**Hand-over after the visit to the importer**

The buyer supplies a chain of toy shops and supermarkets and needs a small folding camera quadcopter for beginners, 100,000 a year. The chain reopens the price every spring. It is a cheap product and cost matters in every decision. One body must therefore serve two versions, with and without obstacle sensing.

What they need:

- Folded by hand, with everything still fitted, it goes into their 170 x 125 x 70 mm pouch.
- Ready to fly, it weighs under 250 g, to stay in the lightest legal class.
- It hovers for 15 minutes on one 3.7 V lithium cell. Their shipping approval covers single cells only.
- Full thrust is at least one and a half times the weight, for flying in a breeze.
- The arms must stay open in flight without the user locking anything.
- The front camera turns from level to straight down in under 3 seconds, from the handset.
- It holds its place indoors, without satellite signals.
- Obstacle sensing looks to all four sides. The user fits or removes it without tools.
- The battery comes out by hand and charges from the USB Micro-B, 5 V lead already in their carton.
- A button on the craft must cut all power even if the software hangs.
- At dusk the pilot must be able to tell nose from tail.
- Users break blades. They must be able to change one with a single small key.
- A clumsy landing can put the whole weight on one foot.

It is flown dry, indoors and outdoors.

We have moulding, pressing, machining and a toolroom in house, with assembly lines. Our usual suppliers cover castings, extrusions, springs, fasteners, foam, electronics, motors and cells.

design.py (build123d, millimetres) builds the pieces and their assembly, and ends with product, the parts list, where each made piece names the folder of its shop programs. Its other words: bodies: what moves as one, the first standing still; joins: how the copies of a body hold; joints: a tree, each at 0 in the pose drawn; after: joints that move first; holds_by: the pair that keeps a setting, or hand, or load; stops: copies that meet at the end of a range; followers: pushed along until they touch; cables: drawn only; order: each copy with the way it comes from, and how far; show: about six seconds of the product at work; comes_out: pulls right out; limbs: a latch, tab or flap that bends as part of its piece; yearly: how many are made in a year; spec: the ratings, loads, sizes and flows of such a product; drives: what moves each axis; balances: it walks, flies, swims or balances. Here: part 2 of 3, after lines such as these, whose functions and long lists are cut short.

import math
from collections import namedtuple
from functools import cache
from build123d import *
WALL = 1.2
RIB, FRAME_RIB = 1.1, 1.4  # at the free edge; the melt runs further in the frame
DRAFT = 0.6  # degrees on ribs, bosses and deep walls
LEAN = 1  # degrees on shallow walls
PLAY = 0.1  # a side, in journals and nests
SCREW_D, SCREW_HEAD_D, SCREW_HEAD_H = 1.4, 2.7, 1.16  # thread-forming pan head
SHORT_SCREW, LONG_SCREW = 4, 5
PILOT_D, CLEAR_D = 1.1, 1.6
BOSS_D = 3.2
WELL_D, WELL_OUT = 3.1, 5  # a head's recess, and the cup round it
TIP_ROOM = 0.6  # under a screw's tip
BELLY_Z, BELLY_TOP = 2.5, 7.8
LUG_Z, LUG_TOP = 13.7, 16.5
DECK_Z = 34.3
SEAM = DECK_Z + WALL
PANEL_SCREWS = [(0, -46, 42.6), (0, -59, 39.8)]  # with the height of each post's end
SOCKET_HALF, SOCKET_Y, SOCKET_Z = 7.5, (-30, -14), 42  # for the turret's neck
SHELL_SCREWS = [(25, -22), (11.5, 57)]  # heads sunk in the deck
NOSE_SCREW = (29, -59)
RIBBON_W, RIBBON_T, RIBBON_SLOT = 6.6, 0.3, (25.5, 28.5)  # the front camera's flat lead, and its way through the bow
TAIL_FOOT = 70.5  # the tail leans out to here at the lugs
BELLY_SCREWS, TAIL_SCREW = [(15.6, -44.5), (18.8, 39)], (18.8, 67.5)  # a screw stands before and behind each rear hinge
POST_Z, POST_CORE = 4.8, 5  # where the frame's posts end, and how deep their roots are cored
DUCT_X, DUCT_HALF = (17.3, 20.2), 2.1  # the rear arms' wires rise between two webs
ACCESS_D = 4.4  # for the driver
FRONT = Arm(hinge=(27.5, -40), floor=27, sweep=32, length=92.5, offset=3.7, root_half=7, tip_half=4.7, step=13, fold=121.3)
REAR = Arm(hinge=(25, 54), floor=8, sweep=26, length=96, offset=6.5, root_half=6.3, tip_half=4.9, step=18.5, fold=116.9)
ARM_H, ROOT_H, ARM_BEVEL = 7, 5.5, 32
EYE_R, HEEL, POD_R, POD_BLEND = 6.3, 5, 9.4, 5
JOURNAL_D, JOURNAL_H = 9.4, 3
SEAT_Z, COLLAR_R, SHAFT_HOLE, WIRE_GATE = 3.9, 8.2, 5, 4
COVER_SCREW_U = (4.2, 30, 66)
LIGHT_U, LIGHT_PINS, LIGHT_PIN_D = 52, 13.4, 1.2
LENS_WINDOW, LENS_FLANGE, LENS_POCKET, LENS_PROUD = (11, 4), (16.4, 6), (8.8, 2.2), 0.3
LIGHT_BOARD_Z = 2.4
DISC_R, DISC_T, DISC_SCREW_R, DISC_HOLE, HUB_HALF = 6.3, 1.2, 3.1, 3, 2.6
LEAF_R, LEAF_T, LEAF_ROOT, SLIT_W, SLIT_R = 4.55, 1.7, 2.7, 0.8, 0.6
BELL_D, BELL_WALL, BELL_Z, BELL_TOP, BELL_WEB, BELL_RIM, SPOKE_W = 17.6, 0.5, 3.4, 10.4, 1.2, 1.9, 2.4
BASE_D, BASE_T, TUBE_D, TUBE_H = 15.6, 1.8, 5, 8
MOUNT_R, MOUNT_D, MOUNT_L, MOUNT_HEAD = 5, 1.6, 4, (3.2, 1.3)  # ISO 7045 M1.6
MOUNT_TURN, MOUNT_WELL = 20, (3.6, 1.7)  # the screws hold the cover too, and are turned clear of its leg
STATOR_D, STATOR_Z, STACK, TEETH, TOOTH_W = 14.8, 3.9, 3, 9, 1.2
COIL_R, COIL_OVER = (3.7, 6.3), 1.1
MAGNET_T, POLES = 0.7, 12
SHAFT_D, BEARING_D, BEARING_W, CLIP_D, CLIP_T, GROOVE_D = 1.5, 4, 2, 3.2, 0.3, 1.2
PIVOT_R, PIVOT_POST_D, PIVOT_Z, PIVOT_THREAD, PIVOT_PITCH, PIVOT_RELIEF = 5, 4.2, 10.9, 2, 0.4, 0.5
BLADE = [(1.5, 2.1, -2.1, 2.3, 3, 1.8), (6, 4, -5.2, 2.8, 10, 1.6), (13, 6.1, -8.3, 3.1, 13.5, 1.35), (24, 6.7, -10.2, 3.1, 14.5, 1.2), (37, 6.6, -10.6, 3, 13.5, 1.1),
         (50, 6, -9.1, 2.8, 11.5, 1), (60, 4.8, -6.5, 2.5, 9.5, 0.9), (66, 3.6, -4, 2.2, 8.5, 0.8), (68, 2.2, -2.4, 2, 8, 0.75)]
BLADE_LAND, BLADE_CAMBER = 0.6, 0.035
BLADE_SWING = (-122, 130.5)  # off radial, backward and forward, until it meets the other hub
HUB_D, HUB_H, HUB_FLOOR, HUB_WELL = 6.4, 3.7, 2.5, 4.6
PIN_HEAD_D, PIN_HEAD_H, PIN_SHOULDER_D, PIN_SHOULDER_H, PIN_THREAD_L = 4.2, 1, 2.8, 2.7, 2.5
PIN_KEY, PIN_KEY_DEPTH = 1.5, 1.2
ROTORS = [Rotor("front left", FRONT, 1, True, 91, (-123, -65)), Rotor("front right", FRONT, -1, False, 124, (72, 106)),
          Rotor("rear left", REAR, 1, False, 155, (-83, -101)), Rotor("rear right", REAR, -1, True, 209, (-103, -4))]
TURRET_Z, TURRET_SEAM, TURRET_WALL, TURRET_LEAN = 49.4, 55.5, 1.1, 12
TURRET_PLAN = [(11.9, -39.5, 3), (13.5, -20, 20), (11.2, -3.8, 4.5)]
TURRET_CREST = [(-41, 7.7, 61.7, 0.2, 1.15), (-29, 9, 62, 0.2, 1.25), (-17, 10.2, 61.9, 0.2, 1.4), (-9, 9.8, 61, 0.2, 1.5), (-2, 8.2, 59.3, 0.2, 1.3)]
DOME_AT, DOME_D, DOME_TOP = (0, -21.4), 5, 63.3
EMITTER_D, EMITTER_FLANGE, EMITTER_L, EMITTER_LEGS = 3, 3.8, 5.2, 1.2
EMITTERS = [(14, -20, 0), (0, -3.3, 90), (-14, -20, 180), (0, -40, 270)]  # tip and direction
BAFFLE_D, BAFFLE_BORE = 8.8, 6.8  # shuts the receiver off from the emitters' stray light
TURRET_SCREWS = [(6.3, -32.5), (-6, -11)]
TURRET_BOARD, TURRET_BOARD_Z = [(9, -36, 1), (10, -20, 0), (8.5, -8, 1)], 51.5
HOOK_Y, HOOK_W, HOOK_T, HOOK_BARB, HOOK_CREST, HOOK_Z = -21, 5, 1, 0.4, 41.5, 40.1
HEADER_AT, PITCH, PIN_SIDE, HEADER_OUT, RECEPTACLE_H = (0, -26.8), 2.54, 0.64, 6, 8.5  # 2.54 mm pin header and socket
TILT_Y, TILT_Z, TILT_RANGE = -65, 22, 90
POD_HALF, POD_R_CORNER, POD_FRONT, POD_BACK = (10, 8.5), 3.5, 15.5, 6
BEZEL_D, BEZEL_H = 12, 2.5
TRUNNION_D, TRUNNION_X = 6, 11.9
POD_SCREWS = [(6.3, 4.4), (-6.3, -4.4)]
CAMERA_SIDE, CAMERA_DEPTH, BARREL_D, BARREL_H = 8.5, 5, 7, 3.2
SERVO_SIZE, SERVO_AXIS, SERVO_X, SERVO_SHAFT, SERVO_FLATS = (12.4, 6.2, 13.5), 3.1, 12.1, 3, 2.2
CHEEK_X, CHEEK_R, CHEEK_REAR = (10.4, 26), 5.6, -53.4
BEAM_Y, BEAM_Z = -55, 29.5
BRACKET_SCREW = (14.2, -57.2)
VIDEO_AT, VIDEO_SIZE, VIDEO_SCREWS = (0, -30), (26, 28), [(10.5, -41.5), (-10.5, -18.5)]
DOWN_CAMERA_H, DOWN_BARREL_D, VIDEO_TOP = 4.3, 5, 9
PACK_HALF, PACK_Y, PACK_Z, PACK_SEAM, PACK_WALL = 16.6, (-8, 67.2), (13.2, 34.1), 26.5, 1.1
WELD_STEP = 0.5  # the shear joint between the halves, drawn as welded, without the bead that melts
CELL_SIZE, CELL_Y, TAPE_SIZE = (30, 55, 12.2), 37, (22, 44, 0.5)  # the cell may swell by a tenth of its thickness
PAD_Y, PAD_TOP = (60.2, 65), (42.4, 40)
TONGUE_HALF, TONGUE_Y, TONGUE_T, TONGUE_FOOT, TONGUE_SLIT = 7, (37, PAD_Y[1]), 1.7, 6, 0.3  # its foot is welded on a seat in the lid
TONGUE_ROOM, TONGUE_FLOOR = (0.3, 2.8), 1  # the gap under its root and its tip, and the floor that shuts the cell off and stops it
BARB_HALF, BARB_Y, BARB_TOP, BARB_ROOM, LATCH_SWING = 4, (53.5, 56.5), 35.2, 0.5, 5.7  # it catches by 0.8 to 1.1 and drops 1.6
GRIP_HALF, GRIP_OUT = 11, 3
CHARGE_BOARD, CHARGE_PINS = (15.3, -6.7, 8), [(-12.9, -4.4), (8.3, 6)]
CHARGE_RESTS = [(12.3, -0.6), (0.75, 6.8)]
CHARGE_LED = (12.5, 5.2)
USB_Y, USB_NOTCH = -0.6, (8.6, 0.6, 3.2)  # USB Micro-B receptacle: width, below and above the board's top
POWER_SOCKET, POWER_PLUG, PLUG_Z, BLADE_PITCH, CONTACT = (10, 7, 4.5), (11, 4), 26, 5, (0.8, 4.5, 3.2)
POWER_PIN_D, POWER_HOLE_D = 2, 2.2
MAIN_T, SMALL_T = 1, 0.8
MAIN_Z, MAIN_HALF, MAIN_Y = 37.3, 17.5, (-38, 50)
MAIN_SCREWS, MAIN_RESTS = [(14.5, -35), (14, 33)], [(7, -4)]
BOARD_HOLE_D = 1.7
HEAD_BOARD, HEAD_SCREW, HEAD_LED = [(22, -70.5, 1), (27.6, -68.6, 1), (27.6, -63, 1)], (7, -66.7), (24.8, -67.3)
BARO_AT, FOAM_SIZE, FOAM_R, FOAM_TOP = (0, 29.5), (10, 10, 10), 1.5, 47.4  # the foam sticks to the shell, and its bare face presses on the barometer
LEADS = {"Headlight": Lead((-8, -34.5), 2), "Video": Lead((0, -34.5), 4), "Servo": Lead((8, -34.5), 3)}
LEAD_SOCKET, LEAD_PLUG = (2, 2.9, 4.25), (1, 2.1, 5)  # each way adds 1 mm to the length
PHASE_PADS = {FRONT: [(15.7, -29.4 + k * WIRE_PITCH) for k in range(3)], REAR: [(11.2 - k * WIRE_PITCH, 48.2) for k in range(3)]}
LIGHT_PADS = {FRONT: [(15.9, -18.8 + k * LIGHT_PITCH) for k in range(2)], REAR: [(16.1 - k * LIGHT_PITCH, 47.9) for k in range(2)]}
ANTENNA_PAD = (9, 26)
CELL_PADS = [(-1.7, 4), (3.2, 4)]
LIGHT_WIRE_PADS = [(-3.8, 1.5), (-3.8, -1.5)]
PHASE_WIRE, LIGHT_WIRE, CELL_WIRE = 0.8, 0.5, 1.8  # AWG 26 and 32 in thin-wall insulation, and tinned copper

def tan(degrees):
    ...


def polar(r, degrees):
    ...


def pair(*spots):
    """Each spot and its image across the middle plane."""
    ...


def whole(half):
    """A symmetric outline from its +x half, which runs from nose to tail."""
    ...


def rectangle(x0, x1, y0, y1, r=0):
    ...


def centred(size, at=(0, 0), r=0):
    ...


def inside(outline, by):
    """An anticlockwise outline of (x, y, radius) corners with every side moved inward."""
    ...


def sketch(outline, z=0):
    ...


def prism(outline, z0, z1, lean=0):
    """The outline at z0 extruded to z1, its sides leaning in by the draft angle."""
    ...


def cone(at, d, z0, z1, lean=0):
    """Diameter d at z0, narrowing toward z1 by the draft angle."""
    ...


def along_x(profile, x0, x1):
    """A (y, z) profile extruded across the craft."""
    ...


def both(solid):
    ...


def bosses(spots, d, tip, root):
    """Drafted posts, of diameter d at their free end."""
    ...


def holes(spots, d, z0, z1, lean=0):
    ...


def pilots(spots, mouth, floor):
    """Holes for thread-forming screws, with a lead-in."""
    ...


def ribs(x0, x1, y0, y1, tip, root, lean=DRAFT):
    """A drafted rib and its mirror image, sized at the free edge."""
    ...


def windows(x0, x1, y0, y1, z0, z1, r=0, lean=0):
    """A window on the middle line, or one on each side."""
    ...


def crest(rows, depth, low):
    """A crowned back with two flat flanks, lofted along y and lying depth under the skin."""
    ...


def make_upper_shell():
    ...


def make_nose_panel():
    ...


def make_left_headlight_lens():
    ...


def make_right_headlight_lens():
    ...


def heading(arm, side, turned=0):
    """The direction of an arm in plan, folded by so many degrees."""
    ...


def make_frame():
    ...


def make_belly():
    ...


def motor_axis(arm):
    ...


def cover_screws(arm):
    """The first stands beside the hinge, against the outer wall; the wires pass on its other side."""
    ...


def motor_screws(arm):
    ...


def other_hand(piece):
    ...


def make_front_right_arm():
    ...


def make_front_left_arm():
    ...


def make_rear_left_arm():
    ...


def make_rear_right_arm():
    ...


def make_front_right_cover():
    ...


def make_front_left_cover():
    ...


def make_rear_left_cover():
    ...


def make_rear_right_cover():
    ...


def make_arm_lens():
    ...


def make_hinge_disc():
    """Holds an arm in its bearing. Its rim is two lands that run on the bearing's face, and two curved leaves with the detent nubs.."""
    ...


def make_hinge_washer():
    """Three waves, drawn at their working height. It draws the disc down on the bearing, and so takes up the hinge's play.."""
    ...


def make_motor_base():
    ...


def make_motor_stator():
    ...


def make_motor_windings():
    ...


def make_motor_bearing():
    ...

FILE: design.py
def make_motor_bell():
    pivots, web_z = pair((PIVOT_R, 0)), BELL_TOP - BELL_WEB
    with BuildPart() as bell:
        add(cone((0, 0), BELL_D, BELL_Z, BELL_TOP))
        chamfer(bell.edges().group_by(Axis.Z)[-1], 0.4)
        holes([(0, 0)], BELL_D - 2 * BELL_WALL, BELL_Z, web_z)
        with BuildSketch(Plane.XY.offset(web_z)) as air:
            Circle(BELL_D / 2 - BELL_RIM)
            with PolarLocations(0, 2, 0, 180):
                Rectangle(BELL_D, SPOKE_W, mode=Mode.SUBTRACT)
            fillet(air.vertices(), 0.8)
        extrude(amount=BELL_WEB, mode=Mode.SUBTRACT)
        add([cone(at, PIVOT_POST_D, TUBE_H + 0.3, PIVOT_Z) for at in pivots])
        add(cone((0, 0), SHAFT_D + 0.7, TUBE_H + 0.05, web_z, -40))
        holes(pivots, PIVOT_THREAD, TUBE_H, PIVOT_Z)
        holes(pivots, PIVOT_THREAD + 2 * PLAY, PIVOT_Z - PIVOT_RELIEF, PIVOT_Z)  # clears the screws' run-out
        holes([(0, 0)], SHAFT_D, TUBE_H, BELL_TOP)
    return bell.part


def make_motor_magnets():
    with BuildPart() as magnets:
        with BuildSketch(Plane.XY.offset(STATOR_Z - 0.3)):
            Circle(BELL_D / 2 - BELL_WALL)
            Circle(BELL_D / 2 - BELL_WALL - MAGNET_T, mode=Mode.SUBTRACT)
            with PolarLocations(BELL_D / 2 - BELL_WALL - MAGNET_T, POLES):
                Rectangle(1.4 * MAGNET_T, 0.5, mode=Mode.SUBTRACT)  # between the poles
        extrude(amount=STACK + 0.6)
    return magnets.part


def make_motor_shaft():
    with BuildPart() as shaft:
        add(cone((0, 0), SHAFT_D, -0.9, BELL_TOP))
        chamfer(shaft.edges().filter_by(GeomType.CIRCLE), 0.15)
        with BuildSketch(Plane.XY.offset(-0.05)):
            Circle(SHAFT_D)
            Circle(GROOVE_D / 2, mode=Mode.SUBTRACT)
        extrude(amount=-CLIP_T, mode=Mode.SUBTRACT)
    return shaft.part


def make_motor_clip():
    with BuildPart() as clip:
        with BuildSketch(Plane.XY.offset(-0.05)):
            Circle(CLIP_D / 2)
            Circle(GROOVE_D / 2, mode=Mode.SUBTRACT)
            Rectangle(CLIP_D, GROOVE_D - 0.2, align=(Align.MIN, Align.CENTER), mode=Mode.SUBTRACT)
        extrude(amount=-CLIP_T)
    return clip.part


def camber_line(row):
    """Leading edge, crown and trailing edge of a blade section, through the middle of its thickness."""
    u, lead, trail, z, pitch, _ = row
    chord = lead - trail
    return Vector(u, lead, z - 0.5), Vector(u, lead - 0.45 * chord, z - 0.5 - chord * (0.45 * tan(pitch) - BLADE_CAMBER)), Vector(u, trail, z - 0.5 - chord * tan(pitch))


@cache
def make_blade_a():
    """For the rotors that turn anticlockwise."""
    sections = []
    for row in BLADE:
        rises = [Vector(0, 0, t / 2) for t in (max(BLADE_LAND, 0.65 * row[5]), row[5], max(BLADE_LAND, row[5] - 0.8))]
        top, under = ([p + rise * way for p, rise in zip(camber_line(row), rises)] for way in (1, -1))
        sections.append(Wire([Edge.make_three_point_arc(*top), Edge.make_line(top[2], under[2]), Edge.make_three_point_arc(*under[::-1]), Edge.make_line(under[0], top[0])]))
    with BuildPart() as blade:
        add(Solid.make_loft(sections))
        add(cone((0, 0), HUB_D, 0, HUB_H))
        holes([(0, 0)], PIN_SHOULDER_D + 2 * PLAY, 0, HUB_H)
        holes([(0, 0)], HUB_WELL, HUB_FLOOR, HUB_H)
    return blade.part


def make_blade_b():
    return other_hand(make_blade_a())


def make_blade_screw():
    """Its shoulder seats on the bell and leaves the blade free."""
    with BuildPart() as screw:
        add(cone((0, 0), PIN_HEAD_D, PIN_SHOULDER_H, PIN_SHOULDER_H + PIN_HEAD_H))
        fillet(screw.edges().group_by(Axis.Z)[-1], 0.4)
        add(cone((0, 0), PIN_SHOULDER_D, 0, PIN_SHOULDER_H))
        add(cone((0, 0), PIVOT_THREAD, -PIN_THREAD_L, 0))
        chamfer(screw.edges().group_by(Axis.Z)[0], 0.2)
        add(cone((0, 0), PIVOT_THREAD, -PIVOT_PITCH, 0) - cone((0, 0), PIVOT_THREAD - 0.65 * PIVOT_PITCH, -PIVOT_PITCH, 0), mode=Mode.SUBTRACT)  # the thread's run-out
        with BuildSketch(Plane.XY.offset(PIN_SHOULDER_H + PIN_HEAD_H)):
            RegularPolygon(PIN_KEY / 2, 6, major_radius=False)
        extrude(amount=-PIN_KEY_DEPTH, mode=Mode.SUBTRACT)
    return screw.part


# ======== Turret ========

def turret_hood(depth, foot=TURRET_SEAM):
    walls = prism(inside(whole(TURRET_PLAN), depth), foot, DOME_TOP, 3)
    return (crest(TURRET_CREST, depth, TURRET_Z) & walls).solid()


def turret_tub(depth):
    return prism(inside(whole(TURRET_PLAN), depth), TURRET_SEAM, TURRET_Z + depth, TURRET_LEAN)


def emitter_place(x, y, direction):
    return Location((x, y, TURRET_SEAM), direction)


def emitter_ports():
    port = Solid.make_cylinder(EMITTER_D / 2 + PLAY, EMITTER_L, Plane.YZ.offset(1.2 - EMITTER_L))
    return [port.moved(emitter_place(*e)) for e in EMITTERS]


def make_turret_cap():
    board_top = TURRET_BOARD_Z + SMALL_T
    with BuildPart() as cap:
        add(turret_hood(0))
        add(turret_hood(TURRET_WALL, TURRET_SEAM - 1), mode=Mode.SUBTRACT)
        for at in TURRET_SCREWS:
            add(cone(at, BOSS_D, board_top, DOME_TOP, -DRAFT) & crest(TURRET_CREST, TURRET_WALL / 2, TURRET_Z))
        pilots(TURRET_SCREWS, board_top, board_top + LONG_SCREW)
        # a tube round the receiver, from the roof down onto the board
        add(cone(DOME_AT, BAFFLE_D, board_top, DOME_TOP, -DRAFT).cut(cone(DOME_AT, BAFFLE_BORE, board_top, DOME_TOP, DRAFT)) & crest(TURRET_CREST, TURRET_WALL / 2, TURRET_Z))
        holes([DOME_AT], DOME_D + 2 * PLAY, TURRET_SEAM, DOME_TOP)
        add(emitter_ports(), mode=Mode.SUBTRACT)
    return cap.part


def make_turret_base():
    floor, face = TURRET_Z + TURRET_WALL, SOCKET_HALF - 2 * PLAY
    hook = [(face - HOOK_T - 0.15, floor), (face - HOOK_T, HOOK_Z), (face - 0.2, HOOK_Z), (SOCKET_HALF + HOOK_BARB, HOOK_CREST - PLAY),
            (SOCKET_HALF + HOOK_BARB, HOOK_CREST + PLAY), (face, HOOK_CREST + PLAY + HOOK_BARB + 2 * PLAY), (face - 0.08, floor)]  # its back is a 45 degree ramp
    with BuildPart() as base:
        add(turret_tub(0))
        add(turret_tub(TURRET_WALL), mode=Mode.SUBTRACT)
        add(emitter_ports(), mode=Mode.SUBTRACT)
        bosses(TURRET_SCREWS, WELL_OUT, TURRET_BOARD_Z, floor)
        holes(TURRET_SCREWS, WELL_D, TURRET_Z, TURRET_Z + WALL)
        holes(TURRET_SCREWS, CLEAR_D, TURRET_Z, TURRET_BOARD_Z)
        add(prism(rectangle(1.6 - SOCKET_HALF, SOCKET_HALF - 1.6, SOCKET_Y[0] + 0.15, SOCKET_Y[0] + 0.15 + RIB), SOCKET_Z + 0.5, TURRET_Z, -DRAFT))
        ribs(WALL / 2 + 2 * PLAY, 4, SOCKET_Y[1] - 0.15 - RIB, SOCKET_Y[1] - 0.15, SOCKET_Z + 0.5, TURRET_Z)
        windows(face - 0.5, face + 1.1, HOOK_Y - HOOK_W / 2, HOOK_Y + HOOK_W / 2, TURRET_Z, floor)
        add(both(along_x(hook, -HOOK_W / 2, HOOK_W / 2).moved(Location((0, HOOK_Y, 0), -90))))
        add(prism(centred((4 * PITCH + 0.6, PITCH + 0.6), HEADER_AT), TURRET_Z, floor), mode=Mode.SUBTRACT)
    return base.part


def emitter_legs(x, y, direction):
    return [tuple((emitter_place(x, y, direction) * Pos(-EMITTER_L - EMITTER_LEGS, side * PITCH / 2)).position)[:2] for side in (1, -1)]


def row(at, count, pitch=PITCH):
    return [(at[0] + (k - (count - 1) / 2) * pitch, at[1]) for k in range(count)]


def make_infrared_emitter():
    """A 3 mm lamp along x with its tip at the origin, its legs bent down."""
    bend, drop = -EMITTER_L - EMITTER_LEGS, TURRET_BOARD_Z - 0.6 - TURRET_SEAM
    with BuildPart() as lamp:
        with BuildSketch(Plane.YZ):
            Circle(EMITTER_D / 2)
        extrude(amount=-EMITTER_L)
        fillet(lamp.edges().group_by(Axis.X)[-1], EMITTER_D / 2 - 0.1)
        with BuildSketch(Plane.YZ.offset(-EMITTER_L)):
            Circle(EMITTER_FLANGE / 2)
        extrude(amount=1)
        for y in (PITCH / 2, -PITCH / 2):
            add(prism(rectangle(bend, -EMITTER_L, y - 0.25, y + 0.25), -0.25, 0.25))
            add(prism(centred((0.5, 0.5), (bend, y)), drop, 0.25))
    return lamp.part


def make_infrared_receiver():
    with BuildPart() as receiver:
        add(cone(DOME_AT, DOME_D, TURRET_SEAM + 1.5, DOME_TOP))
        fillet(receiver.edges().group_by(Axis.Z)[-1], 1.6)
        add(cone(DOME_AT, DOME_D + 1.4, TURRET_SEAM + 1, TURRET_SEAM + 2))
        add([prism(centred((0.5, 0.5), at), TURRET_BOARD_Z - 0.6, TURRET_SEAM + 1) for at in row(DOME_AT, 3)])
    return receiver.part


def make_turret_header():
    with BuildPart() as header:
        add(prism(centred((4 * PITCH, PITCH), HEADER_AT), TURRET_BOARD_Z - PITCH, TURRET_BOARD_Z))
        add([prism(centred((PIN_SIDE, PIN_SIDE), at), TURRET_BOARD_Z - PITCH - HEADER_OUT, TURRET_BOARD_Z + 3) for at in row(HEADER_AT, 4)])
    return header.part


def make_turret_receptacle():
    top = MAIN_Z + MAIN_T
    with BuildPart() as strip:
        add(prism(centred((4 * PITCH, 2.5), HEADER_AT), top, top + RECEPTACLE_H))
        add([prism(centred((0.6, 0.25), at), top - 3, top) for at in row(HEADER_AT, 4)])
        add([prism(centred((PIN_SIDE, 1), at), top + 2, top + RECEPTACLE_H) for at in row(HEADER_AT, 4)], mode=Mode.SUBTRACT)
    return strip.part


# ======== Camera. In the pod, z is the line of sight and x the tilt axis ========

def pod_outline(depth):
    return inside(centred((2 * POD_HALF[0], 2 * POD_HALF[1]), r=POD_R_CORNER), depth)


def pod_cup(depth, end):
    """One half of the pod as a solid, from the split to its bevelled end."""
    way, bevel = math.copysign(1, end), 1.5
    knee = end - way * (bevel + 0.4 * depth)
    return prism(pod_outline(depth), 0, knee, LEAN).fuse(prism(pod_outline(depth + abs(knee) * tan(LEAN)), knee, end - way * depth, 45))


def trunnions(way):
    """Half of each trunnion: the left one is keyed to the servo, the right one is cored out."""
    half = prism(centred((40, 20)), 0, way * TRUNNION_D)
    add(both(Solid.make_cylinder(TRUNNION_D / 2, TRUNNION_X - POD_HALF[0] + WALL / 2, Plane.YZ.offset(POD_HALF[0] - WALL / 2)) & half))
    add(Solid.make_cylinder(TRUNNION_D / 2 - WALL, TRUNNION_X, Plane.YZ.offset(-TRUNNION_X)), mode=Mode.SUBTRACT)
    add(prism(rectangle(SERVO_X - 4, TRUNNION_X, -SERVO_SHAFT / 2 - 0.05, SERVO_SHAFT / 2 + 0.05), 0, way * SERVO_FLATS / 2), mode=Mode.SUBTRACT)


def make_pod_front():
    wall_z = POD_FRONT - WALL
    with BuildPart() as pod:
        add(pod_cup(0, POD_FRONT))
        add(cone((0, 0), BEZEL_D, POD_FRONT, POD_FRONT + BEZEL_H, 25))
        add(pod_cup(WALL, POD_FRONT), mode=Mode.SUBTRACT)
        holes([(0, 0)], BARREL_D + 2 * PLAY, wall_z, POD_FRONT + BEZEL_H, -DRAFT)
        for angle in (0, 90, 180, 270):  # nest of the camera
            add(prism(rectangle(CAMERA_SIDE / 2 + PLAY, CAMERA_SIDE / 2 + PLAY + WALL, -1.8, 1.8), wall_z - 2.8, wall_z).rotate(Axis.Z, angle))
        bosses(POD_SCREWS, BOSS_D - 0.2, 0, wall_z + PLAY)
        for x, y in POD_SCREWS:  # webs to the wall
            add(prism(centred((2.6, 2.2), (x + math.copysign(1.3, x), y)), 0, wall_z + PLAY, -DRAFT) & pod_cup(WALL / 2, POD_FRONT))
        pilots(POD_SCREWS, 0, 8)
        trunnions(1)
    return pod.part


def make_pod_back():
    with BuildPart() as pod:
        add(pod_cup(0, -POD_BACK))
        add(pod_cup(WALL, -POD_BACK), mode=Mode.SUBTRACT)
        for at in POD_SCREWS:
            add(cone(at, WELL_OUT + 0.8, 0, WALL - POD_BACK - PLAY, -DRAFT) & pod_cup(WALL / 2, -POD_BACK))
        holes(POD_SCREWS, ACCESS_D - 0.4, -1, -POD_BACK, -DRAFT)
        holes(POD_SCREWS, CLEAR_D, -1, 0)
        bosses([(-2.6, 2.6), (2.6, -2.6)], 2.2, POD_FRONT - WALL - CAMERA_DEPTH, WALL - POD_BACK)  # press the camera home
        add(prism(centred((RIBBON_W + 1, WALL), r=0.5), -POD_BACK, WALL - POD_BACK), mode=Mode.SUBTRACT)  # for its flat lead
        trunnions(-1)
    return pod.part


def make_front_camera():
    face = POD_FRONT - WALL
    with BuildPart() as camera:
        add(prism(centred((CAMERA_SIDE, CAMERA_SIDE), r=0.8), face - CAMERA_DEPTH, face))
        add(cone((0, 0), BARREL_D, face, face + BARREL_H))
        holes([(0, 0)], BARREL_D - 1.5, face + BARREL_H, face + BARREL_H - 0.8, 55)
    return camera.part


def make_down_camera():
    """It is taped under the video module."""
    floor = VIDEO_TOP - SMALL_T - DOWN_CAMERA_H
    with BuildPart() as camera:
        add(prism(centred((CAMERA_SIDE, CAMERA_SIDE), VIDEO_AT, 0.8), floor, floor + DOWN_CAMERA_H))
        add(cone(VIDEO_AT, DOWN_BARREL_D, floor, BELLY_Z + 0.2))
        holes([VIDEO_AT], DOWN_BARREL_D - 1.5, BELLY_Z + 0.2, BELLY_Z + 0.7, 55)
    return camera.part


def make_video_module():
    """It hangs on two posts of the frame; both cameras' sockets face down, and lie open until the belly is put on."""
    z, (x, y) = VIDEO_TOP - SMALL_T, VIDEO_AT
    with BuildPart() as module:
        add(prism(centred(VIDEO_SIZE, VIDEO_AT, 1.5), z, z + SMALL_T))
        add(prism(centred((15, 13), (x, y + 1), 0.5), z + SMALL_T, z + SMALL_T + 2))  # screening can
        add(prism(centred((9, 3), (x, y - 11.5)), z - 1.4, z))  # socket of the front camera, 21 ways at 0.3 mm
        add(prism(centred((5, 3), (x + 4.5, y - 11.5)), z + SMALL_T, z + SMALL_T + 2.9))  # supply and data
        add(prism(centred((9, 3), (x, y + 11.5)), z - 1.4, z))  # socket of the downward camera
        holes(VIDEO_SCREWS, BOARD_HOLE_D, z, z + SMALL_T)
    return module.part


def make_servo_case():
    """Built about the tilt axis."""
    with BuildPart() as case:
        add(prism(rectangle(SERVO_X, SERVO_X + SERVO_SIZE[0], -SERVO_SIZE[1] / 2, SERVO_SIZE[1] / 2), -SERVO_AXIS, SERVO_SIZE[2] - SERVO_AXIS))
        fillet(case.edges().filter_by(Axis.X), 0.6)
        add(Solid.make_cylinder(SERVO_SHAFT / 2 + 0.05, 4, Plane.YZ.offset(SERVO_X)), mode=Mode.SUBTRACT)
    return case.part


def make_servo_output():
    with BuildPart() as shaft:
        with BuildSketch(Plane.YZ.offset(SERVO_X)):
            Circle(SERVO_SHAFT / 2)
        extrude(amount=3.95)
        with BuildSketch(Plane.YZ.offset(SERVO_X)):
            Circle(SERVO_SHAFT / 2)
            Rectangle(SERVO_FLATS, SERVO_SHAFT, mode=Mode.INTERSECT)
        extrude(amount=-3.6)
    return shaft.part


def cheek(depth):
    """One side housing of the camera bracket, or what lies depth inside it."""
    r, top = CHEEK_R - depth, DECK_Z
    knee = polar(r, -30)
    rear = CHEEK_REAR - depth
    slope_top = (rear, TILT_Z + knee[1] + (rear - TILT_Y - knee[0]) * tan(60))
    front = [(TILT_Y - r, TILT_Z), (TILT_Y - r - 0.2, top), (rear + 0.05, top), slope_top, (TILT_Y + knee[0], TILT_Z + knee[1])]
    edges = [*Wire.make_polygon([(0, y, z) for y, z in front], close=False).edges(), Edge.make_three_point_arc((0, *front[-1]), (0, TILT_Y, TILT_Z - r), (0, *front[0]))]
    sides = prism(rectangle(CHEEK_X[0] + depth, CHEEK_X[1] - depth, TILT_Y - 20, TILT_Y + 20), top, TILT_Z - CHEEK_R - 1, DRAFT)
    return (Solid.extrude(Face(Wire(edges)), (CHEEK_X[1] + 1, 0, 0)) & sides).solid()


def trunnion_slots():
    """The two bearings of the pod, open at the top."""
    reach = CHEEK_X[0] + WALL + 0.3
    seat = Solid.make_cylinder(TRUNNION_D / 2 + PLAY, 2 * reach, Plane((-reach, TILT_Y, TILT_Z), z_dir=(1, 0, 0)))
    return seat.fuse(prism(centred((2 * reach, TRUNNION_D + 2 * PLAY), (0, TILT_Y)), TILT_Z, DECK_Z, -LEAN))


def make_camera_bracket():
    seat = TILT_Z - SERVO_AXIS
    with BuildPart() as room:
        add(both(cheek(WALL - PLAY)))
        holes(pair(BRACKET_SCREW), BOSS_D, DECK_Z, TILT_Z - CHEEK_R, -DRAFT)
        for x in (SERVO_X + 2, SERVO_X + SERVO_SIZE[0] - 2):  # cradles of the servo
            cradle = prism(rectangle(x - RIB / 2, x + RIB / 2, TILT_Y - 8, BRACKET_SCREW[1] - 1), TILT_Z + 7, TILT_Z - CHEEK_R, -DRAFT)
            add(cradle.cut(prism(centred((4, SERVO_SIZE[1] + PLAY), (x, TILT_Y)), seat, DECK_Z, -DRAFT)), mode=Mode.SUBTRACT)
    with BuildPart() as bracket:
        add(both(cheek(0)))
        add(prism(rectangle(-CHEEK_X[0] - 0.6, CHEEK_X[0] + 0.6, BEAM_Y - WALL - PLAY, BEAM_Y), DECK_Z, BEAM_Z, DRAFT))
        add(room.part, mode=Mode.SUBTRACT)
        add(trunnion_slots(), mode=Mode.SUBTRACT)
        pilots(pair(BRACKET_SCREW), DECK_Z, SEAM - SHORT_SCREW - TIP_ROOM)
    return bracket.part


# ======== Battery ========

def pack_outline(depth):
    return inside(rectangle(-PACK_HALF, PACK_HALF, *PACK_Y, 2.5), depth)


def pack_half(depth, end):
    return prism(pack_outline(depth), PACK_SEAM, end - math.copysign(depth, end - PACK_SEAM), LEAN)


def weld_step():
    return prism(pack_outline(PACK_WALL - WELD_STEP), PACK_SEAM, PACK_SEAM + WELD_STEP) - prism(pack_outline(PACK_WALL), PACK_SEAM, PACK_Z[1])


def usb_notch():
    width, below, above = USB_NOTCH
    mouth = rectangle(PACK_HALF - 2, PACK_HALF + 1, USB_Y - width / 2, USB_Y + width / 2)
    return prism(mouth, PACK_SEAM, PACK_SEAM + above, LEAN).fuse(prism(mouth, PACK_SEAM, PACK_SEAM - below, LEAN))


def power_notch():
    half = POWER_SOCKET[0] / 2 + PLAY
    return prism(rectangle(-half, half, PACK_Y[0] - 1, PACK_Y[0] + 2), PACK_SEAM, PACK_SEAM + POWER_SOCKET[2] + PLAY, DRAFT)


def thumb_pad(depth, foot):
    """The pad that stands up through the tail, or what lies depth inside it."""
    (front, rear), side = PAD_Y, rectangle(depth - TONGUE_HALF, TONGUE_HALF - depth, TONGUE_Y[0], TAIL_FOOT)
    profile = [(front + depth, foot), (rear - depth, foot), (rear - depth - 0.15, PAD_TOP[1] - 0.6 * depth), (front + depth + 0.15, PAD_TOP[0] - 1.6 * depth)]
    return along_x(profile, -PACK_HALF, PACK_HALF) & prism(side, foot, TURRET_Z, LEAN)


def make_battery_latch():
    """A springy tongue with a barb, and a thumb pad that is hollow underneath."""
    top, under = PACK_Z[1], PACK_Z[1] - TONGUE_T
    with BuildPart() as latch:
        add(prism(rectangle(-TONGUE_HALF, TONGUE_HALF, TONGUE_Y[0] - TONGUE_FOOT, TONGUE_Y[1]), under, top))
        add(along_x([(BARB_Y[0], top), (BARB_Y[1], top), (BARB_Y[1], BARB_TOP), (BARB_Y[1] - 0.6, BARB_TOP)], -BARB_HALF, BARB_HALF))
        add(thumb_pad(0, top))
        add(thumb_pad(WALL, under), mode=Mode.SUBTRACT)
    return latch.part


def latch_bay(depth):
    """The sunk bay with the latch's seat and the room that its tongue springs in, or what lies depth outside it."""
    (root, tip), half, top, seat = TONGUE_Y, TONGUE_HALF + TONGUE_SLIT + depth, PACK_Z[1], PACK_Z[1] - TONGUE_T - depth
    front, step, fall = root - TONGUE_FOOT - PLAY - depth, root - depth, (TONGUE_ROOM[1] - TONGUE_ROOM[0]) / (tip - root)
    floor = [(front, seat), (step, seat), (step, seat - TONGUE_ROOM[0]), (TAIL_FOOT, seat - TONGUE_ROOM[0] - fall * (TAIL_FOOT - step))]
    return along_x([*floor, (TAIL_FOOT, top), (front, top)], -PACK_HALF, PACK_HALF) & prism(rectangle(-half, half, 0, 2 * TAIL_FOOT), top, PACK_SEAM, LEAN)


def make_battery_lid():
    top = PACK_Z[1]
    with BuildPart() as room:
        add(pack_half(PACK_WALL, top))
        add(latch_bay(TONGUE_FLOOR), mode=Mode.SUBTRACT)
    with BuildPart() as lid:
        add(pack_half(0, top))
        fillet(lid.edges().group_by(Axis.Z)[-1], 0.8)
        add(room.part, mode=Mode.SUBTRACT)
        add(prism(pack_outline(PACK_WALL - WELD_STEP), PACK_SEAM, PACK_SEAM + WELD_STEP), mode=Mode.SUBTRACT)
        add(latch_bay(0), mode=Mode.SUBTRACT)
        # posts over the board, and the mouths of its two sockets
        bosses(CHARGE_PINS, BOSS_D - 0.4, PACK_SEAM, top - PACK_WALL)
        add([power_notch(), usb_notch()], mode=Mode.SUBTRACT)
        holes([CHARGE_LED], 1.2, top - PACK_WALL, top)  # shows the charging light
    return lid.part


def make_battery_tray():
    floor, board_z = PACK_Z[0] + PACK_WALL, PACK_SEAM - SMALL_T
    with BuildPart() as tray:
        add(pack_half(0, PACK_Z[0]))
        fillet(tray.edges().group_by(Axis.Z)[0], 0.8)
        add(prism(rectangle(-GRIP_HALF, GRIP_HALF, PACK_Y[1] - 3, PACK_Y[1] + GRIP_OUT, 2), PACK_SEAM, PACK_SEAM - WALL))  # finger ledge
        add(pack_half(PACK_WALL, PACK_Z[0]), mode=Mode.SUBTRACT)
        add(weld_step() - power_notch())
        # end stops of the cell
        for x0, x1, y0, y1 in ((PACK_HALF - 2.4, PACK_HALF - 0.6, CHARGE_BOARD[2] + PLAY, CHARGE_BOARD[2] + PLAY + RIB), (GRIP_HALF - RIB, GRIP_HALF, PACK_Y[1] - 2.3, PACK_Y[1] - 0.6)):
            ribs(x0, x1, y0, y1, PACK_SEAM, floor)
        bosses(CHARGE_PINS, BOSS_D - 0.4, board_z, floor)
        add([cone(at, LIGHT_PIN_D, board_z, PACK_SEAM - PLAY, 5) for at in CHARGE_PINS])
        bosses(CHARGE_RESTS, BOSS_D - 1, board_z, floor)
        add(usb_notch(), mode=Mode.SUBTRACT)
    return tray.part


def make_cell():
    z = PACK_Z[0] + PACK_WALL + TAPE_SIZE[2]
    with BuildPart() as cell:
        add(prism(centred(CELL_SIZE, (0, CELL_Y)), z, z + CELL_SIZE[2]))
        fillet(cell.edges().filter_by(Axis.Y), 3)
    return cell.part

def make_cell_tape():
    with BuildPart() as tape:
        with BuildSketch():
            RectangleRounded(*TAPE_SIZE[:2], FOAM_R)
        extrude(amount=TAPE_SIZE[2])
    return tape.part


def plug_pins():
    return row((0, PACK_Y[0] - 2 * PLAY - POWER_PLUG[1] / 2), 2, BLADE_PITCH)


def socket_pins():
    return row((0, PACK_Y[0] + POWER_SOCKET[1] - 1.5), 2, BLADE_PITCH)


def make_battery_plug():
    face, z = PACK_Y[0] - 2 * PLAY, PACK_SEAM + (POWER_SOCKET[2] - CONTACT[2]) / 2
    with BuildPart() as plug:
        add(prism(rectangle(-POWER_PLUG[0] / 2, POWER_PLUG[0] / 2, face - POWER_PLUG[1], face, 0.5), PLUG_Z, MAIN_Z))
        add([cone(at, POWER_PIN_D, MAIN_Z, MAIN_Z + MAIN_T + 0.8) for at in plug_pins()])
        add([prism(rectangle(x - CONTACT[0] / 2, x + CONTACT[0] / 2, face, face + CONTACT[1]), z, z + CONTACT[2]) for x, _ in plug_pins()])
    return plug.part


def make_battery_socket():
    z = PACK_SEAM + (POWER_SOCKET[2] - CONTACT[2]) / 2
    with BuildPart() as socket:
        add(prism(rectangle(-POWER_SOCKET[0] / 2, POWER_SOCKET[0] / 2, PACK_Y[0], PACK_Y[0] + POWER_SOCKET[1], 0.5), PACK_SEAM, PACK_SEAM + POWER_SOCKET[2]))
        add([cone(at, POWER_PIN_D, PACK_SEAM, PACK_SEAM - SMALL_T - 1) for at in socket_pins()])
        for x, _ in socket_pins():
            add(prism(centred((CONTACT[0], 2 * CONTACT[1]), (x, PACK_Y[0])), z - 0.3, z + CONTACT[2] + 0.3), mode=Mode.SUBTRACT)  # its leaves close on the blades
    return socket.part


# ======== Boards, plugs and screws ========

ANCHOR_D, WIRE_HOLE_D, PIN_HOLE_D, LEG_HOLE_D = 0.4, 0.7, 1, 0.9
BOARD_OUTLINES = {
    "main": rectangle(-MAIN_HALF, MAIN_HALF, *MAIN_Y, 2),
    "headlight": whole(HEAD_BOARD),
    "arm light": centred(LENS_FLANGE, r=1),
    "turret": whole(TURRET_BOARD),
    "charge": rectangle(-CHARGE_BOARD[0], CHARGE_BOARD[0], *CHARGE_BOARD[1:], 1.5),
}


def bare_board(name, thickness, *drills):
    with BuildPart() as board:
        extrude(sketch(BOARD_OUTLINES[name]), amount=thickness)
        for spots, d in drills:
            holes(spots, d, 0, thickness)
    return board.part


def make_main_board():
    wires = pair(*[at for pads in (PHASE_PADS, LIGHT_PADS) for arm in (FRONT, REAR) for at in pads[arm]])
    return bare_board("main", MAIN_T, (pair(*MAIN_SCREWS), BOARD_HOLE_D), (row(HEADER_AT, 4), PIN_HOLE_D), (plug_pins(), POWER_HOLE_D), (wires, ANCHOR_D), ([ANTENNA_PAD], WIRE_HOLE_D))


def make_headlight_board():
    return bare_board("headlight", SMALL_T, (pair(HEAD_SCREW), BOARD_HOLE_D))


def make_arm_light_board():
    return bare_board("arm light", SMALL_T, (row((0, 0), 2, LIGHT_PINS), LIGHT_PIN_D + PLAY))


def make_turret_board():
    legs = [at for e in EMITTERS for at in emitter_legs(*e)] + row(DOME_AT, 3)
    return bare_board("turret", SMALL_T, (TURRET_SCREWS, BOARD_HOLE_D), (row(HEADER_AT, 4), PIN_HOLE_D), (legs, LEG_HOLE_D))


def make_charge_board():
    return bare_board("charge", SMALL_T, (CHARGE_PINS, LIGHT_PIN_D + PLAY), ([*socket_pins(), *CELL_PADS], POWER_HOLE_D))


def make_barometer_foam():
    with BuildPart() as foam:
        with BuildSketch():
            RectangleRounded(*FOAM_SIZE[:2], FOAM_R)
        extrude(amount=FOAM_SIZE[2])
    return foam.part


def lead_socket(lead):
    with BuildPart() as socket:
        add(prism(centred((LEAD_SOCKET[0] + lead.ways, LEAD_SOCKET[1])), 0, LEAD_SOCKET[2]))
        add(prism(centred((LEAD_PLUG[0] + lead.ways, LEAD_PLUG[1])), 1.2, LEAD_SOCKET[2]), mode=Mode.SUBTRACT)
        add(prism(centred((1, 1), (0.8, LEAD_PLUG[1] / 2)), 1.2, LEAD_SOCKET[2]), mode=Mode.SUBTRACT)  # keyway
    return socket.part


def lead_plug(lead):
    with BuildPart() as plug:
        add(prism(centred((LEAD_PLUG[0] + lead.ways + 0.04, LEAD_PLUG[1])), 1.2, 1.2 + LEAD_PLUG[2]))  # grips at its ends
        add(prism(centred((0.8, 0.7), (0.8, LEAD_PLUG[1] / 2)), 1.2, 1.2 + LEAD_PLUG[2]))
    return plug.part


def make_headlight_socket():
    return lead_socket(LEADS["Headlight"])


def make_headlight_plug():
    return lead_plug(LEADS["Headlight"])


def make_video_socket():
    return lead_socket(LEADS["Video"])


def make_video_plug():
    return lead_plug(LEADS["Video"])


def make_servo_socket():
    return lead_socket(LEADS["Servo"])


def make_servo_plug():
    return lead_plug(LEADS["Servo"])


def pan_head(d, high):
    add(cone((0, 0), d, 0, high))
    add(cone((0, 0), 2 * d, high, 0.55 * high).cut(cone((0, 0), d, 0.55 * high, high, 38)), mode=Mode.SUBTRACT)
    for angle in (0, 90):
        add(prism(centred((0.6 * d, 0.14 * d)), high, 0.35 * high).rotate(Axis.Z, angle), mode=Mode.SUBTRACT)


def tapping_screw(length):
    with BuildPart() as screw:
        pan_head(SCREW_HEAD_D, SCREW_HEAD_H)
        add(cone((0, 0), SCREW_D, 0, 1.1 - length))
        add(cone((0, 0), SCREW_D, 1.1 - length, -length, 26))
    return screw.part


def make_short_screw():
    return tapping_screw(SHORT_SCREW)


def make_long_screw():
    return tapping_screw(LONG_SCREW)


def make_motor_screw():
    with BuildPart() as screw:
        pan_head(*MOUNT_HEAD)
        add(cone((0, 0), MOUNT_D, 0, -MOUNT_L))
    return screw.part


# ======== Where everything sits ========

def hand(rotor):
    """1 on the front right and rear left arms, -1 on their mirror images."""
    return -rotor.side if rotor.arm is FRONT else rotor.side


def on_arm(rotor, u, v, z, upturned=False):
    arm = rotor.arm
    root = Location((rotor.side * arm.hinge[0], arm.hinge[1], arm.floor), heading(arm, rotor.side))
    return root * Location((u, hand(rotor) * v, z), (180 * upturned, 0, 0))


def disc_place(rotor):
    return on_arm(rotor, 0, 0, ROOT_H + JOURNAL_H) if rotor.arm is FRONT else on_arm(rotor, 0, 0, -JOURNAL_H, upturned=True)


def washer_place(rotor):
    return disc_place(rotor) * Pos(Z=-JOURNAL_H)


def motor_place(rotor):
    return on_arm(rotor, *motor_axis(rotor.arm), SEAT_Z) * Rot(Z=hand(rotor) * MOUNT_TURN)


def bell_place(rotor):
    return Location(motor_place(rotor).position, rotor.turn)


def pivot_place(rotor, k):
    return bell_place(rotor) * Rot(Z=180 * k) * Pos(PIVOT_R, 0, PIVOT_Z)


def blade_places(clockwise):
    return [pivot_place(r, k) * Location((0, 0, PLAY / 2), r.blades[k]) for r in ROTORS if r.clockwise == clockwise for k in (0, 1)]


def downward(spots, z):
    return [Pos(x, y, z) for x, y in spots]


def upward(spots, z):
    return [Location((x, y, z), (180, 0, 0)) for x, y in spots]


BOARD_TOP = MAIN_Z + MAIN_T
TILT_PLACE = Pos(0, TILT_Y, TILT_Z)
POD_PLACE = TILT_PLACE * Rot(X=90)
SCREWS = {
    "Short screw": {
        **{r.name: [on_arm(r, *at, WALL, upturned=True) for at in cover_screws(r.arm)] for r in ROTORS},
        "shell": upward(pair(*SHELL_SCREWS), SEAM) + upward(pair(NOSE_SCREW), DECK_Z),
        "panel": [upward([(x, y)], z - 1)[0] for x, y, z in PANEL_SCREWS],
        "main board": downward(pair(*MAIN_SCREWS), BOARD_TOP),
        "headlight board": downward(pair(HEAD_SCREW), SEAM + SMALL_T),
        "bracket": downward(pair(BRACKET_SCREW), SEAM),
        "video": upward(VIDEO_SCREWS, VIDEO_TOP - SMALL_T),
        "pod": [POD_PLACE * at for at in upward(POD_SCREWS, -1)],
    },
    "Long screw": {
        **{r.name: [disc_place(r) * at for at in downward(pair((DISC_SCREW_R, 0)), DISC_T)] for r in ROTORS},
        "belly": upward(pair(*BELLY_SCREWS, TAIL_SCREW), POST_Z - 1),
        "turret": upward(TURRET_SCREWS, TURRET_Z + WALL),
    },
    "Motor screw": {r.name: [on_arm(r, *at, MOUNT_WELL[1], upturned=True) for at in motor_screws(r.arm)] for r in ROTORS},
}


def screw_places(kind):
    return [at for places in SCREWS[kind].values() for at in places]


def copies(piece, places):
    return [at * piece for at in places]


if __name__ == "__main__":
    motors, bells = [motor_place(r) for r in ROTORS], [bell_place(r) for r in ROTORS]
    headlight, video, servo = downward([lead.at for lead in LEADS.values()], BOARD_TOP)
    assembly = Compound(children=[
        Pos() * make_frame(),  # Frame-1
        Pos() * make_belly(),  # Belly-1
        Pos() * make_upper_shell(),  # Upper shell-1
        Pos() * make_nose_panel(),  # Nose panel-1
        Pos() * make_left_headlight_lens(),  # Left headlight lens-1
        Pos() * make_right_headlight_lens(),  # Right headlight lens-1
        on_arm(ROTORS[0], 0, 0, 0) * make_front_left_arm(),  # Front left arm-1
        on_arm(ROTORS[1], 0, 0, 0) * make_front_right_arm(),  # Front right arm-1
        on_arm(ROTORS[2], 0, 0, 0) * make_rear_left_arm(),  # Rear left arm-1
        on_arm(ROTORS[3], 0, 0, 0) * make_rear_right_arm(),  # Rear right arm-1
        on_arm(ROTORS[0], 0, 0, 0) * make_front_left_cover(),  # Front left cover-1
        on_arm(ROTORS[1], 0, 0, 0) * make_front_right_cover(),  # Front right cover-1
        on_arm(ROTORS[2], 0, 0, 0) * make_rear_left_cover(),  # Rear left cover-1
        on_arm(ROTORS[3], 0, 0, 0) * make_rear_right_cover(),  # Rear right cover-1
        *copies(make_hinge_disc(), [disc_place(r) for r in ROTORS]),  # Hinge disc
        *copies(make_hinge_washer(), [washer_place(r) for r in ROTORS]),  # Hinge washer
        *copies(make_arm_lens(), [on_arm(r, LIGHT_U, r.arm.offset, 0) for r in ROTORS]),  # Arm lens
        *copies(make_arm_light_board(), [on_arm(r, LIGHT_U, r.arm.offset, LIGHT_BOARD_Z) for r in ROTORS[:2]]),  # Green light board
        *copies(make_arm_light_board(), [on_arm(r, LIGHT_U, r.arm.offset, LIGHT_BOARD_Z) for r in ROTORS[2:]]),  # Red light board
        *copies(make_motor_base(), motors),  # Motor base
        *copies(make_motor_stator(), motors),  # Motor stator
        *copies(make_motor_windings(), motors),  # Motor windings
        *copies(make_motor_bearing(), [at * Pos(Z=z) for at in motors for z in (0, TUBE_H - BEARING_W)]),  # Motor bearing
        *copies(make_motor_bell(), bells),  # Motor bell
        *copies(make_motor_magnets(), bells),  # Motor magnets
        *copies(make_motor_shaft(), bells),  # Motor shaft
        *copies(make_motor_clip(), bells),  # Motor clip
        *copies(make_blade_a(), blade_places(clockwise=False)),  # Blade A
        *copies(make_blade_b(), blade_places(clockwise=True)),  # Blade B
        *copies(make_blade_screw(), [pivot_place(r, k) for r in ROTORS for k in (0, 1)]),  # Blade screw
        Pos() * make_camera_bracket(),  # Camera bracket-1
        POD_PLACE * make_pod_front(),  # Pod front-1
        POD_PLACE * make_pod_back(),  # Pod back-1
        POD_PLACE * make_front_camera(),  # Front camera-1
        TILT_PLACE * make_servo_case(),  # Servo case-1
        TILT_PLACE * make_servo_output(),  # Servo output-1
        Pos() * make_down_camera(),  # Down camera-1
        Pos() * make_video_module(),  # Video module-1
        Pos(Z=MAIN_Z) * make_main_board(),  # Main board-1
        Pos(Z=SEAM) * make_headlight_board(),  # Headlight board-1
        Pos(*BARO_AT, FOAM_TOP - FOAM_SIZE[2]) * make_barometer_foam(),  # Barometer foam-1
        headlight * make_headlight_socket(),  # Headlight socket-1
        headlight * make_headlight_plug(),  # Headlight plug-1
        video * make_video_socket(),  # Video socket-1
        video * make_video_plug(),  # Video plug-1
        servo * make_servo_socket(),  # Servo socket-1
        servo * make_servo_plug(),  # Servo plug-1
        Pos() * make_battery_plug(),  # Battery plug-1
        Pos() * make_turret_receptacle(),  # Turret receptacle-1
        Pos() * make_turret_base(),  # Turret base-1
        Pos() * make_turret_cap(),  # Turret cap-1
        Pos(Z=TURRET_BOARD_Z) * make_turret_board(),  # Turret board-1
        Pos() * make_turret_header(),  # Turret header-1
        *copies(make_infrared_emitter(), [emitter_place(*e) for e in EMITTERS]),  # Infrared emitter
        Pos() * make_infrared_receiver(),  # Infrared receiver-1
        Pos() * make_battery_tray(),  # Battery tray-1
        Pos() * make_battery_lid(),  # Battery lid-1
        Pos() * make_battery_latch(),  # Battery latch-1
        Pos(0, CELL_Y, PACK_Z[0] + PACK_WALL) * make_cell_tape(),  # Cell tape-1
        Pos() * make_cell(),  # Cell-1
        Pos(Z=PACK_SEAM - SMALL_T) * make_charge_board(),  # Charge board-1
        Pos() * make_battery_socket(),  # Battery socket-1
        *copies(make_short_screw(), screw_places("Short screw")),  # Short screw
        *copies(make_long_screw(), screw_places("Long screw")),  # Long screw
        *copies(make_motor_screw(), screw_places("Motor screw")),  # Motor screw
    ])


# ======== Names of copies, bodies and joints ========

UP, DOWN, BEHIND, LEFT, RIGHT = [0, 0, 1], [0, 0, -1], [0, 1, 0], [1, 0, 0], [-1, 0, 0]
STOWED_SPLAY = {FRONT: 6, REAR: 12}  # folded blades lie back along the arm, turned so far outward
LEAF_SWING, BUTTON_SWING, PACK_TRAVEL = 6, 3, 80
# One rotor hovers at 5500 rpm, 0.005 N m and 2.8 A. At full throttle it takes 4.8 A: 1.7 V of back-EMF and 2 V across 0.42 ohm
# (winding 0.18, switches 0.06, wires 0.04, and 4 x 0.035 in cell, protection and plug) make the cell's 3.7 V
THRUST, TOP_RPM = 0.86, 7500


def xyz(point):
    return [round(c, 3) for c in point]


def spot(place):
    return xyz(place.position)


def screws(kind, group):
    groups = [name for name, places in SCREWS[kind].items() for _ in places]
    return [f"{kind}-{k}" for k, name in enumerate(groups, 1) if name == group]


def one(rotor, piece):
    return f"{piece}-{ROTORS.index(rotor) + 1}"


def two(rotor, piece):
    return [f"{piece}-{2 * ROTORS.index(rotor) + k}" for k in (1, 2)]


def several(piece, count):
    return [f"{piece}-{k + 1}" for k in range(count)]


def handed(rotor, piece):
    return f"{rotor.name.capitalize()} {piece}-1"


def light_board(rotor):
    return f"{'Green' if rotor.arm is FRONT else 'Red'} light board-{1 + (rotor.side < 0)}"


def blade(rotor, k):
    return f"Blade {'B' if rotor.clockwise else 'A'}-{1 + k + 2 * (rotor.arm is REAR)}"


def hinge_seat(rotor):
    return "Frame-1" if rotor.arm is FRONT else "Belly-1"


def stator_parts(rotor):
    return [one(rotor, "Motor base"), one(rotor, "Motor stator"), one(rotor, "Motor windings"), *two(rotor, "Motor bearing")]


def bell_parts(rotor):
    return [one(rotor, "Motor " + part) for part in ("bell", "magnets", "shaft", "clip")]


def straight(rotor):
    """Both blades flung out."""
    return {f"{rotor.name} blade {k + 1}": -rotor.blades[k] for k in (0, 1)}


def stowed(rotor, turns=0):
    """The blade screws across the arm, and both blades laid back along it."""
    splay = -hand(rotor) * STOWED_SPLAY[rotor.arm]
    spin = (heading(rotor.arm, rotor.side) + 90 + splay - rotor.turn + 90) % 180 - 90
    first = 90 if (rotor.turn + spin - splay - heading(rotor.arm, rotor.side)) % 360 < 180 else -90
    return {f"{rotor.name} rotor": spin + 360 * turns * (-1 if rotor.clockwise else 1),
            **{f"{rotor.name} blade {k + 1}": (first, -first)[k] - rotor.blades[k] for k in (0, 1)}}


def folded(rotor):
    return {f"{rotor.name} fold": rotor.arm.fold}


def for_all(setting, rotors=ROTORS):
    return {joint: value for r in rotors for joint, value in setting(r).items()}


def arm_bodies(rotor):
    fixed = [handed(rotor, "arm"), handed(rotor, "cover"), one(rotor, "Hinge disc"), one(rotor, "Hinge washer"), one(rotor, "Arm lens"), light_board(rotor), *stator_parts(rotor)]
    return {f"{rotor.name} arm": fixed + [name for kind in SCREWS for name in screws(kind, rotor.name)],
            f"{rotor.name} rotor": bell_parts(rotor) + two(rotor, "Blade screw"),
            **{f"{rotor.name} blade {k + 1}": [blade(rotor, k)] for k in (0, 1)}}


def blade_range(rotor, k):
    return sorted((-end if rotor.clockwise else end) - rotor.blades[k] for end in BLADE_SWING)


def arm_joints(rotor):
    name, behind = rotor.name, next(r for r in ROTORS if r.arm is REAR and r.side == rotor.side)
    first = {**stowed(rotor), **stowed(behind), **folded(behind)} if rotor.arm is FRONT else stowed(rotor)
    return [{"name": f"{name} fold", "type": "hinge", "on": "frame", "moves": f"{name} arm", "at": spot(on_arm(rotor, 0, 0, 0)), "axis": [0, 0, -hand(rotor)],
             "range": [0, rotor.arm.fold], "after": first, "holds_by": [one(rotor, "Hinge disc"), hinge_seat(rotor)], "lifted": True},
            {"name": f"{name} rotor", "type": "hinge", "on": f"{name} arm", "moves": f"{name} rotor", "at": spot(motor_place(rotor)), "axis": UP},
            *[{"name": f"{name} blade {k + 1}", "type": "hinge", "on": f"{name} rotor", "moves": f"{name} blade {k + 1}", "at": spot(pivot_place(rotor, k)), "axis": UP,
               "range": blade_range(rotor, k), "after": {f"{name} blade {2 - k}": -rotor.blades[1 - k]}} for k in (0, 1)]]


def detent_leaves(rotor):
    place, side = disc_place(rotor), HUB_HALF + SLIT_W / 2
    corners = ((-DISC_R, side, -1), (LEAF_ROOT, DISC_R + PLAY, LEAF_T + 1))
    return [{"name": f"{rotor.name} leaf {k + 1}", "of": one(rotor, "Hinge disc"), "box": [xyz((way * x, way * y, z)) for (x, y, _), (*_, z) in zip(corners[::way], corners)],
             "at": spot(place * Pos(way * LEAF_ROOT, way * LEAF_R, LEAF_T / 2)), "axis": xyz((place * Pos(Y=way)).position - place.position), "range": [0, LEAF_SWING]}
            for k, way in enumerate((1, -1))]


def put(names, way=None, travel=20):
    return {"put": [names] if isinstance(names, str) else names, **({"from": way, "travel": travel} if way else {})}


def arm_steps(rotor):
    return {"group": f"{rotor.name} arm", "steps": [
        put(handed(rotor, "arm")), put(stator_parts(rotor) + bell_parts(rotor), UP), put(light_board(rotor), DOWN), put(one(rotor, "Arm lens"), DOWN),
        put(handed(rotor, "cover"), DOWN), put(screws("Short screw", rotor.name) + screws("Motor screw", rotor.name), DOWN, 35),
        *([put(one(rotor, "Hinge washer"), UP)] if rotor.arm is FRONT else [])]}


def hinge_steps(rotor):
    """The washer always lies on what is beneath it: on the front arm's root, or in the belly's seat."""
    arm_way, disc_way = (DOWN, UP) if rotor.arm is FRONT else (UP, DOWN)
    return [*([put(one(rotor, "Hinge washer"), UP)] if rotor.arm is REAR else []),
            put(f"@{rotor.name} arm", arm_way, 40), put(one(rotor, "Hinge disc"), disc_way), put(screws("Long screw", rotor.name), disc_way)]


# ======== Wiring ========

BUNDLE = [(-0.72, 0), (0, 0.43), (0, -0.43), (0.65, 0.28), (0.65, -0.28)]  # an arm's three phases and two light wires in section: aside, over


def mark(x, y, z, bearing, climb=0, aside=0, over=0):
    """A point of a wire's way and its direction there; aside and over are the wire's place in a bundle."""
    level, rise = polar(1, climb)
    return Vector(x, y, z) + Vector(*polar(aside, bearing + 90)) + Vector(*polar(-rise, bearing), level) * over, Vector(*polar(level, bearing), rise)


def cable(d, colour, *runs):
    return {"d": d, "finish": f"{colour} plastic", "through": [[body, xyz(at), xyz(way)] for body, marks in runs for at, way in marks]}


def arm_wire(rotor, d, colour, start, slot, pad):
    """From its start in the arm, through the middle of the hinge, to lie flat on its land of the main board."""
    arm, origin, (aside, over), (x, y), land = rotor.arm, on_arm(rotor, 0, 0, 0).position, slot, rotor.arm.hinge, BOARD_TOP + d / 2
    if arm is FRONT:
        hinge = [(15, 2.2, 2.7, 188, 0), (3.8, 0, 2.2, 184, 0), (0, 0, 6, 180, 90)]
        lane = 20.3 + 0.15 * (pad[1] - PHASE_PADS[arm][0][1])
        rise = [mark(x, y, SEAM + 0.4, 130, 90, -aside, -over), mark(x - 2.6, y + 3.1, SEAM + 4.4, 130, 0, -aside, -over)]
        fan = [mark(lane, pad[1] - 3.4, land + 0.7, 100), mark(pad[0] + 1.2, pad[1], land, 180)]
    else:
        hinge = [(16, 5.4, 3.1, 188, 0), (4.8, 3.9, 2.9, 186, 0), (0.8, 2.2, 3.3, 228, 20)]
        rise = [mark(x - 2.6, y, LUG_TOP - 1, 180, 62, aside, over), mark(DUCT_X[1] - 0.7, y, PACK_SEAM, 180, 87, aside, over), mark(DUCT_X[1] - 1.1, y, SEAM - 0.3, 180, 90, aside, over)]
        fan = [mark(pad[0] + 3 * (d == PHASE_WIRE) + 1.2 * (d == LIGHT_WIRE), y - aside - 0.9, land + 0.2, 195 if d == PHASE_WIRE else 235), mark(pad[0], pad[1] + 1.2, land, 270)]
    in_arm = [*start, *[mark(*point, aside, over) for point in hinge]]
    return cable(d, colour, (f"{rotor.name} arm", [(on_arm(rotor, *at).position, on_arm(rotor, *way).position - origin) for at, way in in_arm]),
                 ("frame", [[Vector(rotor.side * v.X, v.Y, v.Z) for v in at_and_way] for at_and_way in rise + fan]))


def arm_wires(rotor):
    """Three phases along one side of the screw bosses, and the light's two wires along the other."""
    arm, (u, v), wires = rotor.arm, motor_axis(rotor.arm), []
    _, inner_boss, outer_boss = COVER_SCREW_U
    for pad, colour, gate, (lane, z), slot in zip(PHASE_PADS[arm][::-1], ("black", "red", "blue"), (0.2, -0.65, -1.5), ((2.95, 4.2), (2.15, 4.65), (2.15, 3.75)), BUNDLE):
        start = [mark(u - 5, v + gate - 0.5, SEAT_Z + STATOR_Z - COIL_OVER - 0.2, 180, -40), mark(u - POD_R, v + gate, 4.8, 180),
                 mark(outer_boss + 2, v + lane, z, 180), mark(LIGHT_U - 8, v + lane, z, 180), mark(inner_boss - 1, v + lane, z, 180)]
        wires.append(arm_wire(rotor, PHASE_WIRE, colour, start, slot, pad))
    for pad, colour, (du, dv), slot in zip(LIGHT_PADS[arm], ("red", "black"), LIGHT_WIRE_PADS, BUNDLE[3:]):
        side = math.copysign(1, hand(rotor) * dv)
        start = [mark(LIGHT_U + du, v + hand(rotor) * dv, LIGHT_BOARD_Z + SMALL_T + LIGHT_WIRE / 2, 180), mark(LIGHT_U - 8.5, v + 1.45 * side, 3.5, 180),
                 mark(inner_boss + 2, v - 2.4 + 0.3 * side, 3.6, 180), mark(inner_boss - 2, v - 2.4 + 0.3 * side, 3.6, 180)]
        wires.append(arm_wire(rotor, LIGHT_WIRE, colour, start, slot, pad))
    return wires


def lead(name, colours, *way):
    """The cores of a plug's lead, side by side from pin 1 on: up out of the plug, forward, and along the way, each of whose points ends in their pitch."""
    (x, y), top = LEADS[name].at, BOARD_TOP + 1.2 + LEAD_PLUG[2]
    bow = [(x, y + 0.6, top - 1.4, 270, 90, 1), (x, y - 1.9, top + 1.1, 270, 0, 1), (x, y - 4.4, top - 1.1, 270, -75, 1)]
    return [cable(LIGHT_WIRE, colour, ("frame", [mark(*point, aside=pitch * ((len(colours) - 1) / 2 - k)) for *point, pitch in [*bow, *way]])) for k, colour in enumerate(colours)]
